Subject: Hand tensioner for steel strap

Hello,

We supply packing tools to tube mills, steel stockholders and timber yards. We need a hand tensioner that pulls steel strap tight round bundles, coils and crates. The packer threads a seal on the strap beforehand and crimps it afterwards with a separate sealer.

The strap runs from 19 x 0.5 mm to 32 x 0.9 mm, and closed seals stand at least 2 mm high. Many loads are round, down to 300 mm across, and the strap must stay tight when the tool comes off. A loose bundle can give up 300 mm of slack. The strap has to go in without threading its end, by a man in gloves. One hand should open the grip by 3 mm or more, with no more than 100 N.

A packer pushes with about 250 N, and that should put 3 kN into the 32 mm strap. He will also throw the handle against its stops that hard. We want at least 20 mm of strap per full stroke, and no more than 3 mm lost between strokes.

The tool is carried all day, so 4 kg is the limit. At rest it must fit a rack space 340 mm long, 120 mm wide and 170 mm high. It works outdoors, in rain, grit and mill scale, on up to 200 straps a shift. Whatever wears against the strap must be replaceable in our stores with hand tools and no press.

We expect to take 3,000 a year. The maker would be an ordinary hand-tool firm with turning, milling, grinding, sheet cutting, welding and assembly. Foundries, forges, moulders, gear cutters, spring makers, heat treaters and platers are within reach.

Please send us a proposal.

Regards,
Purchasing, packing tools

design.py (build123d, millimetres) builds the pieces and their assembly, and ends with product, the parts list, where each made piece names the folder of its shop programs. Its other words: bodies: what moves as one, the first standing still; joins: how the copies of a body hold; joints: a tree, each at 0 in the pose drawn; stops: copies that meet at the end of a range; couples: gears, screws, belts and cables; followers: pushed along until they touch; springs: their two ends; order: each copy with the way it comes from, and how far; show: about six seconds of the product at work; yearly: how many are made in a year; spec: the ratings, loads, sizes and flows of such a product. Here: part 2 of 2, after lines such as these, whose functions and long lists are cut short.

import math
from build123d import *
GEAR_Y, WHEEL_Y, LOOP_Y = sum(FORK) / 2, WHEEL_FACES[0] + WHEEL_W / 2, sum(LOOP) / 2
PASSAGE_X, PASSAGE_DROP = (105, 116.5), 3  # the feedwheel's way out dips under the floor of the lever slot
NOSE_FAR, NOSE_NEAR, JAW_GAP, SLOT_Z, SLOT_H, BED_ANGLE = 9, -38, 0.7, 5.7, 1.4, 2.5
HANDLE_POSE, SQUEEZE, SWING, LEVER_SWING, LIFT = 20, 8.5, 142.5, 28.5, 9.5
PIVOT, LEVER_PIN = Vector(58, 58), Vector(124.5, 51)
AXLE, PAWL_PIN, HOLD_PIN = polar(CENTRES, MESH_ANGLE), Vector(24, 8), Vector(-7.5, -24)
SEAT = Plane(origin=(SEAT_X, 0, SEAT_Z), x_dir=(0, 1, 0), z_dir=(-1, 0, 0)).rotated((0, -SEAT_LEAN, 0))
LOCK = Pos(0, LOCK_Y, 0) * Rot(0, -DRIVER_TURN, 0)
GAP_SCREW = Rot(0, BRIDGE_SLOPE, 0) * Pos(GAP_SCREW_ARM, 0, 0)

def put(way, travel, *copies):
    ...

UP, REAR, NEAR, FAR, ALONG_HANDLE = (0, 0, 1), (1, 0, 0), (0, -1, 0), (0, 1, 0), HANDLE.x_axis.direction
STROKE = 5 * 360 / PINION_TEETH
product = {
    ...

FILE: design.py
    # Each dowel goes in from the near side, with the far cheek on the press's anvil, so that no fork is squeezed
    "order": [{"put": ["Frame-1"]}, put(UP, 80, "Wear plug-1"), put(NEAR, 30, "Plug screw-1"), put(UP, 40, "Lift lever-1"), put(NEAR, 50, "Lever pin-1"),
              put(NEAR, 50, "Main spring-1"),  # hooked on the nose seat, then wound with a tube over its leg and parked behind the peg
              {"group": "carrier", "steps": [{"put": ["Carrier-1"]}, put(NEAR, 20, "Bush-1"), put(FAR, 20, "Far bush-1"), put(REAR, 80, "Holding spring-1", "Holding spring-2"),
                                             put(REAR, 80, "Long pawl-1"), put(REAR, 80, "Short pawl-1"), put(NEAR, 90, "Holding pin-1")]},
              {"put": ["@carrier"], "path": [[4, 0, 0], [5, 0, 4], [0, 0, 90]]},  # the bridge slides under the spring's leg and lifts it off the peg
              put(GAP_SCREW.z_axis.direction, 30, "Gap screw-1"), put(GAP_SCREW.z_axis.direction, 20, "Locknut-1"),
              put(UP, 40, "Sleeve-1"), put(UP, 50, "Pinion-1"),
              {"group": "handle", "steps": [{"put": ["Handle-1"]}, put(-ALONG_HANDLE, 75, "Pawl spring-1"), put(-ALONG_HANDLE, 60, "Drive pawl-1"), put(NEAR, 60, "Pawl pin-1")]},
              put(ALONG_HANDLE, 120, "@handle"), put(NEAR, 100, "Pivot shaft-1"), put(LOCK.z_axis.direction, 30, "Lock pin-1"),
              put((5, 0, -2), 70, "Gear-1"), {"put": ["Feedwheel-1"], "path": [[PASSAGE_X[0] - PIVOT.X - AXLE.X, 0, 0], [PASSAGE_X[1] - PASSAGE_X[0], 0, -PASSAGE_DROP], [0, -60, 0]]},
              put(FAR, 110, "Wheel shaft-1"), put(FAR, 10, "Far circlip-1"), put(NEAR, 10, "Thrust washer-1"), put(NEAR, 10, "Circlip-1"),
              put((-1, 0, 0), 40, "Nose-1"), put(SEAT.z_dir, 40, "Nose screw-1", "Nose screw-2")],

    "spec": {"size": [300, None, None], "grams": 3200,
             "work": [{"drive": "handle", "by": "hand", "out": "carrier", "travel": LIFT}],
             "loads": [{"joint": "handle", "newtons": 250}, {"joint": "wheel", "newton_metres": 80}, {"on": "Nose-1", "newtons": 3800, "way": REAR, "at": [0, WHEEL_Y, SLOT_Z]}]},
    "show": [{"move": {"handle": SQUEEZE, "pinion": SQUEEZE + LIFT}, "seconds": 0.7}, {"move": {"handle": 0}, "seconds": 0.5},
             {"move": {"handle": SQUEEZE + LIFT - STROKE}, "seconds": 1}, {"move": {"handle": 0, "pinion": STROKE}, "seconds": 1.4},
             {"move": {"handle": -STROKE}, "seconds": 1}, {"move": {"handle": 0, "pinion": 2 * STROKE}, "seconds": 1.4}],
}
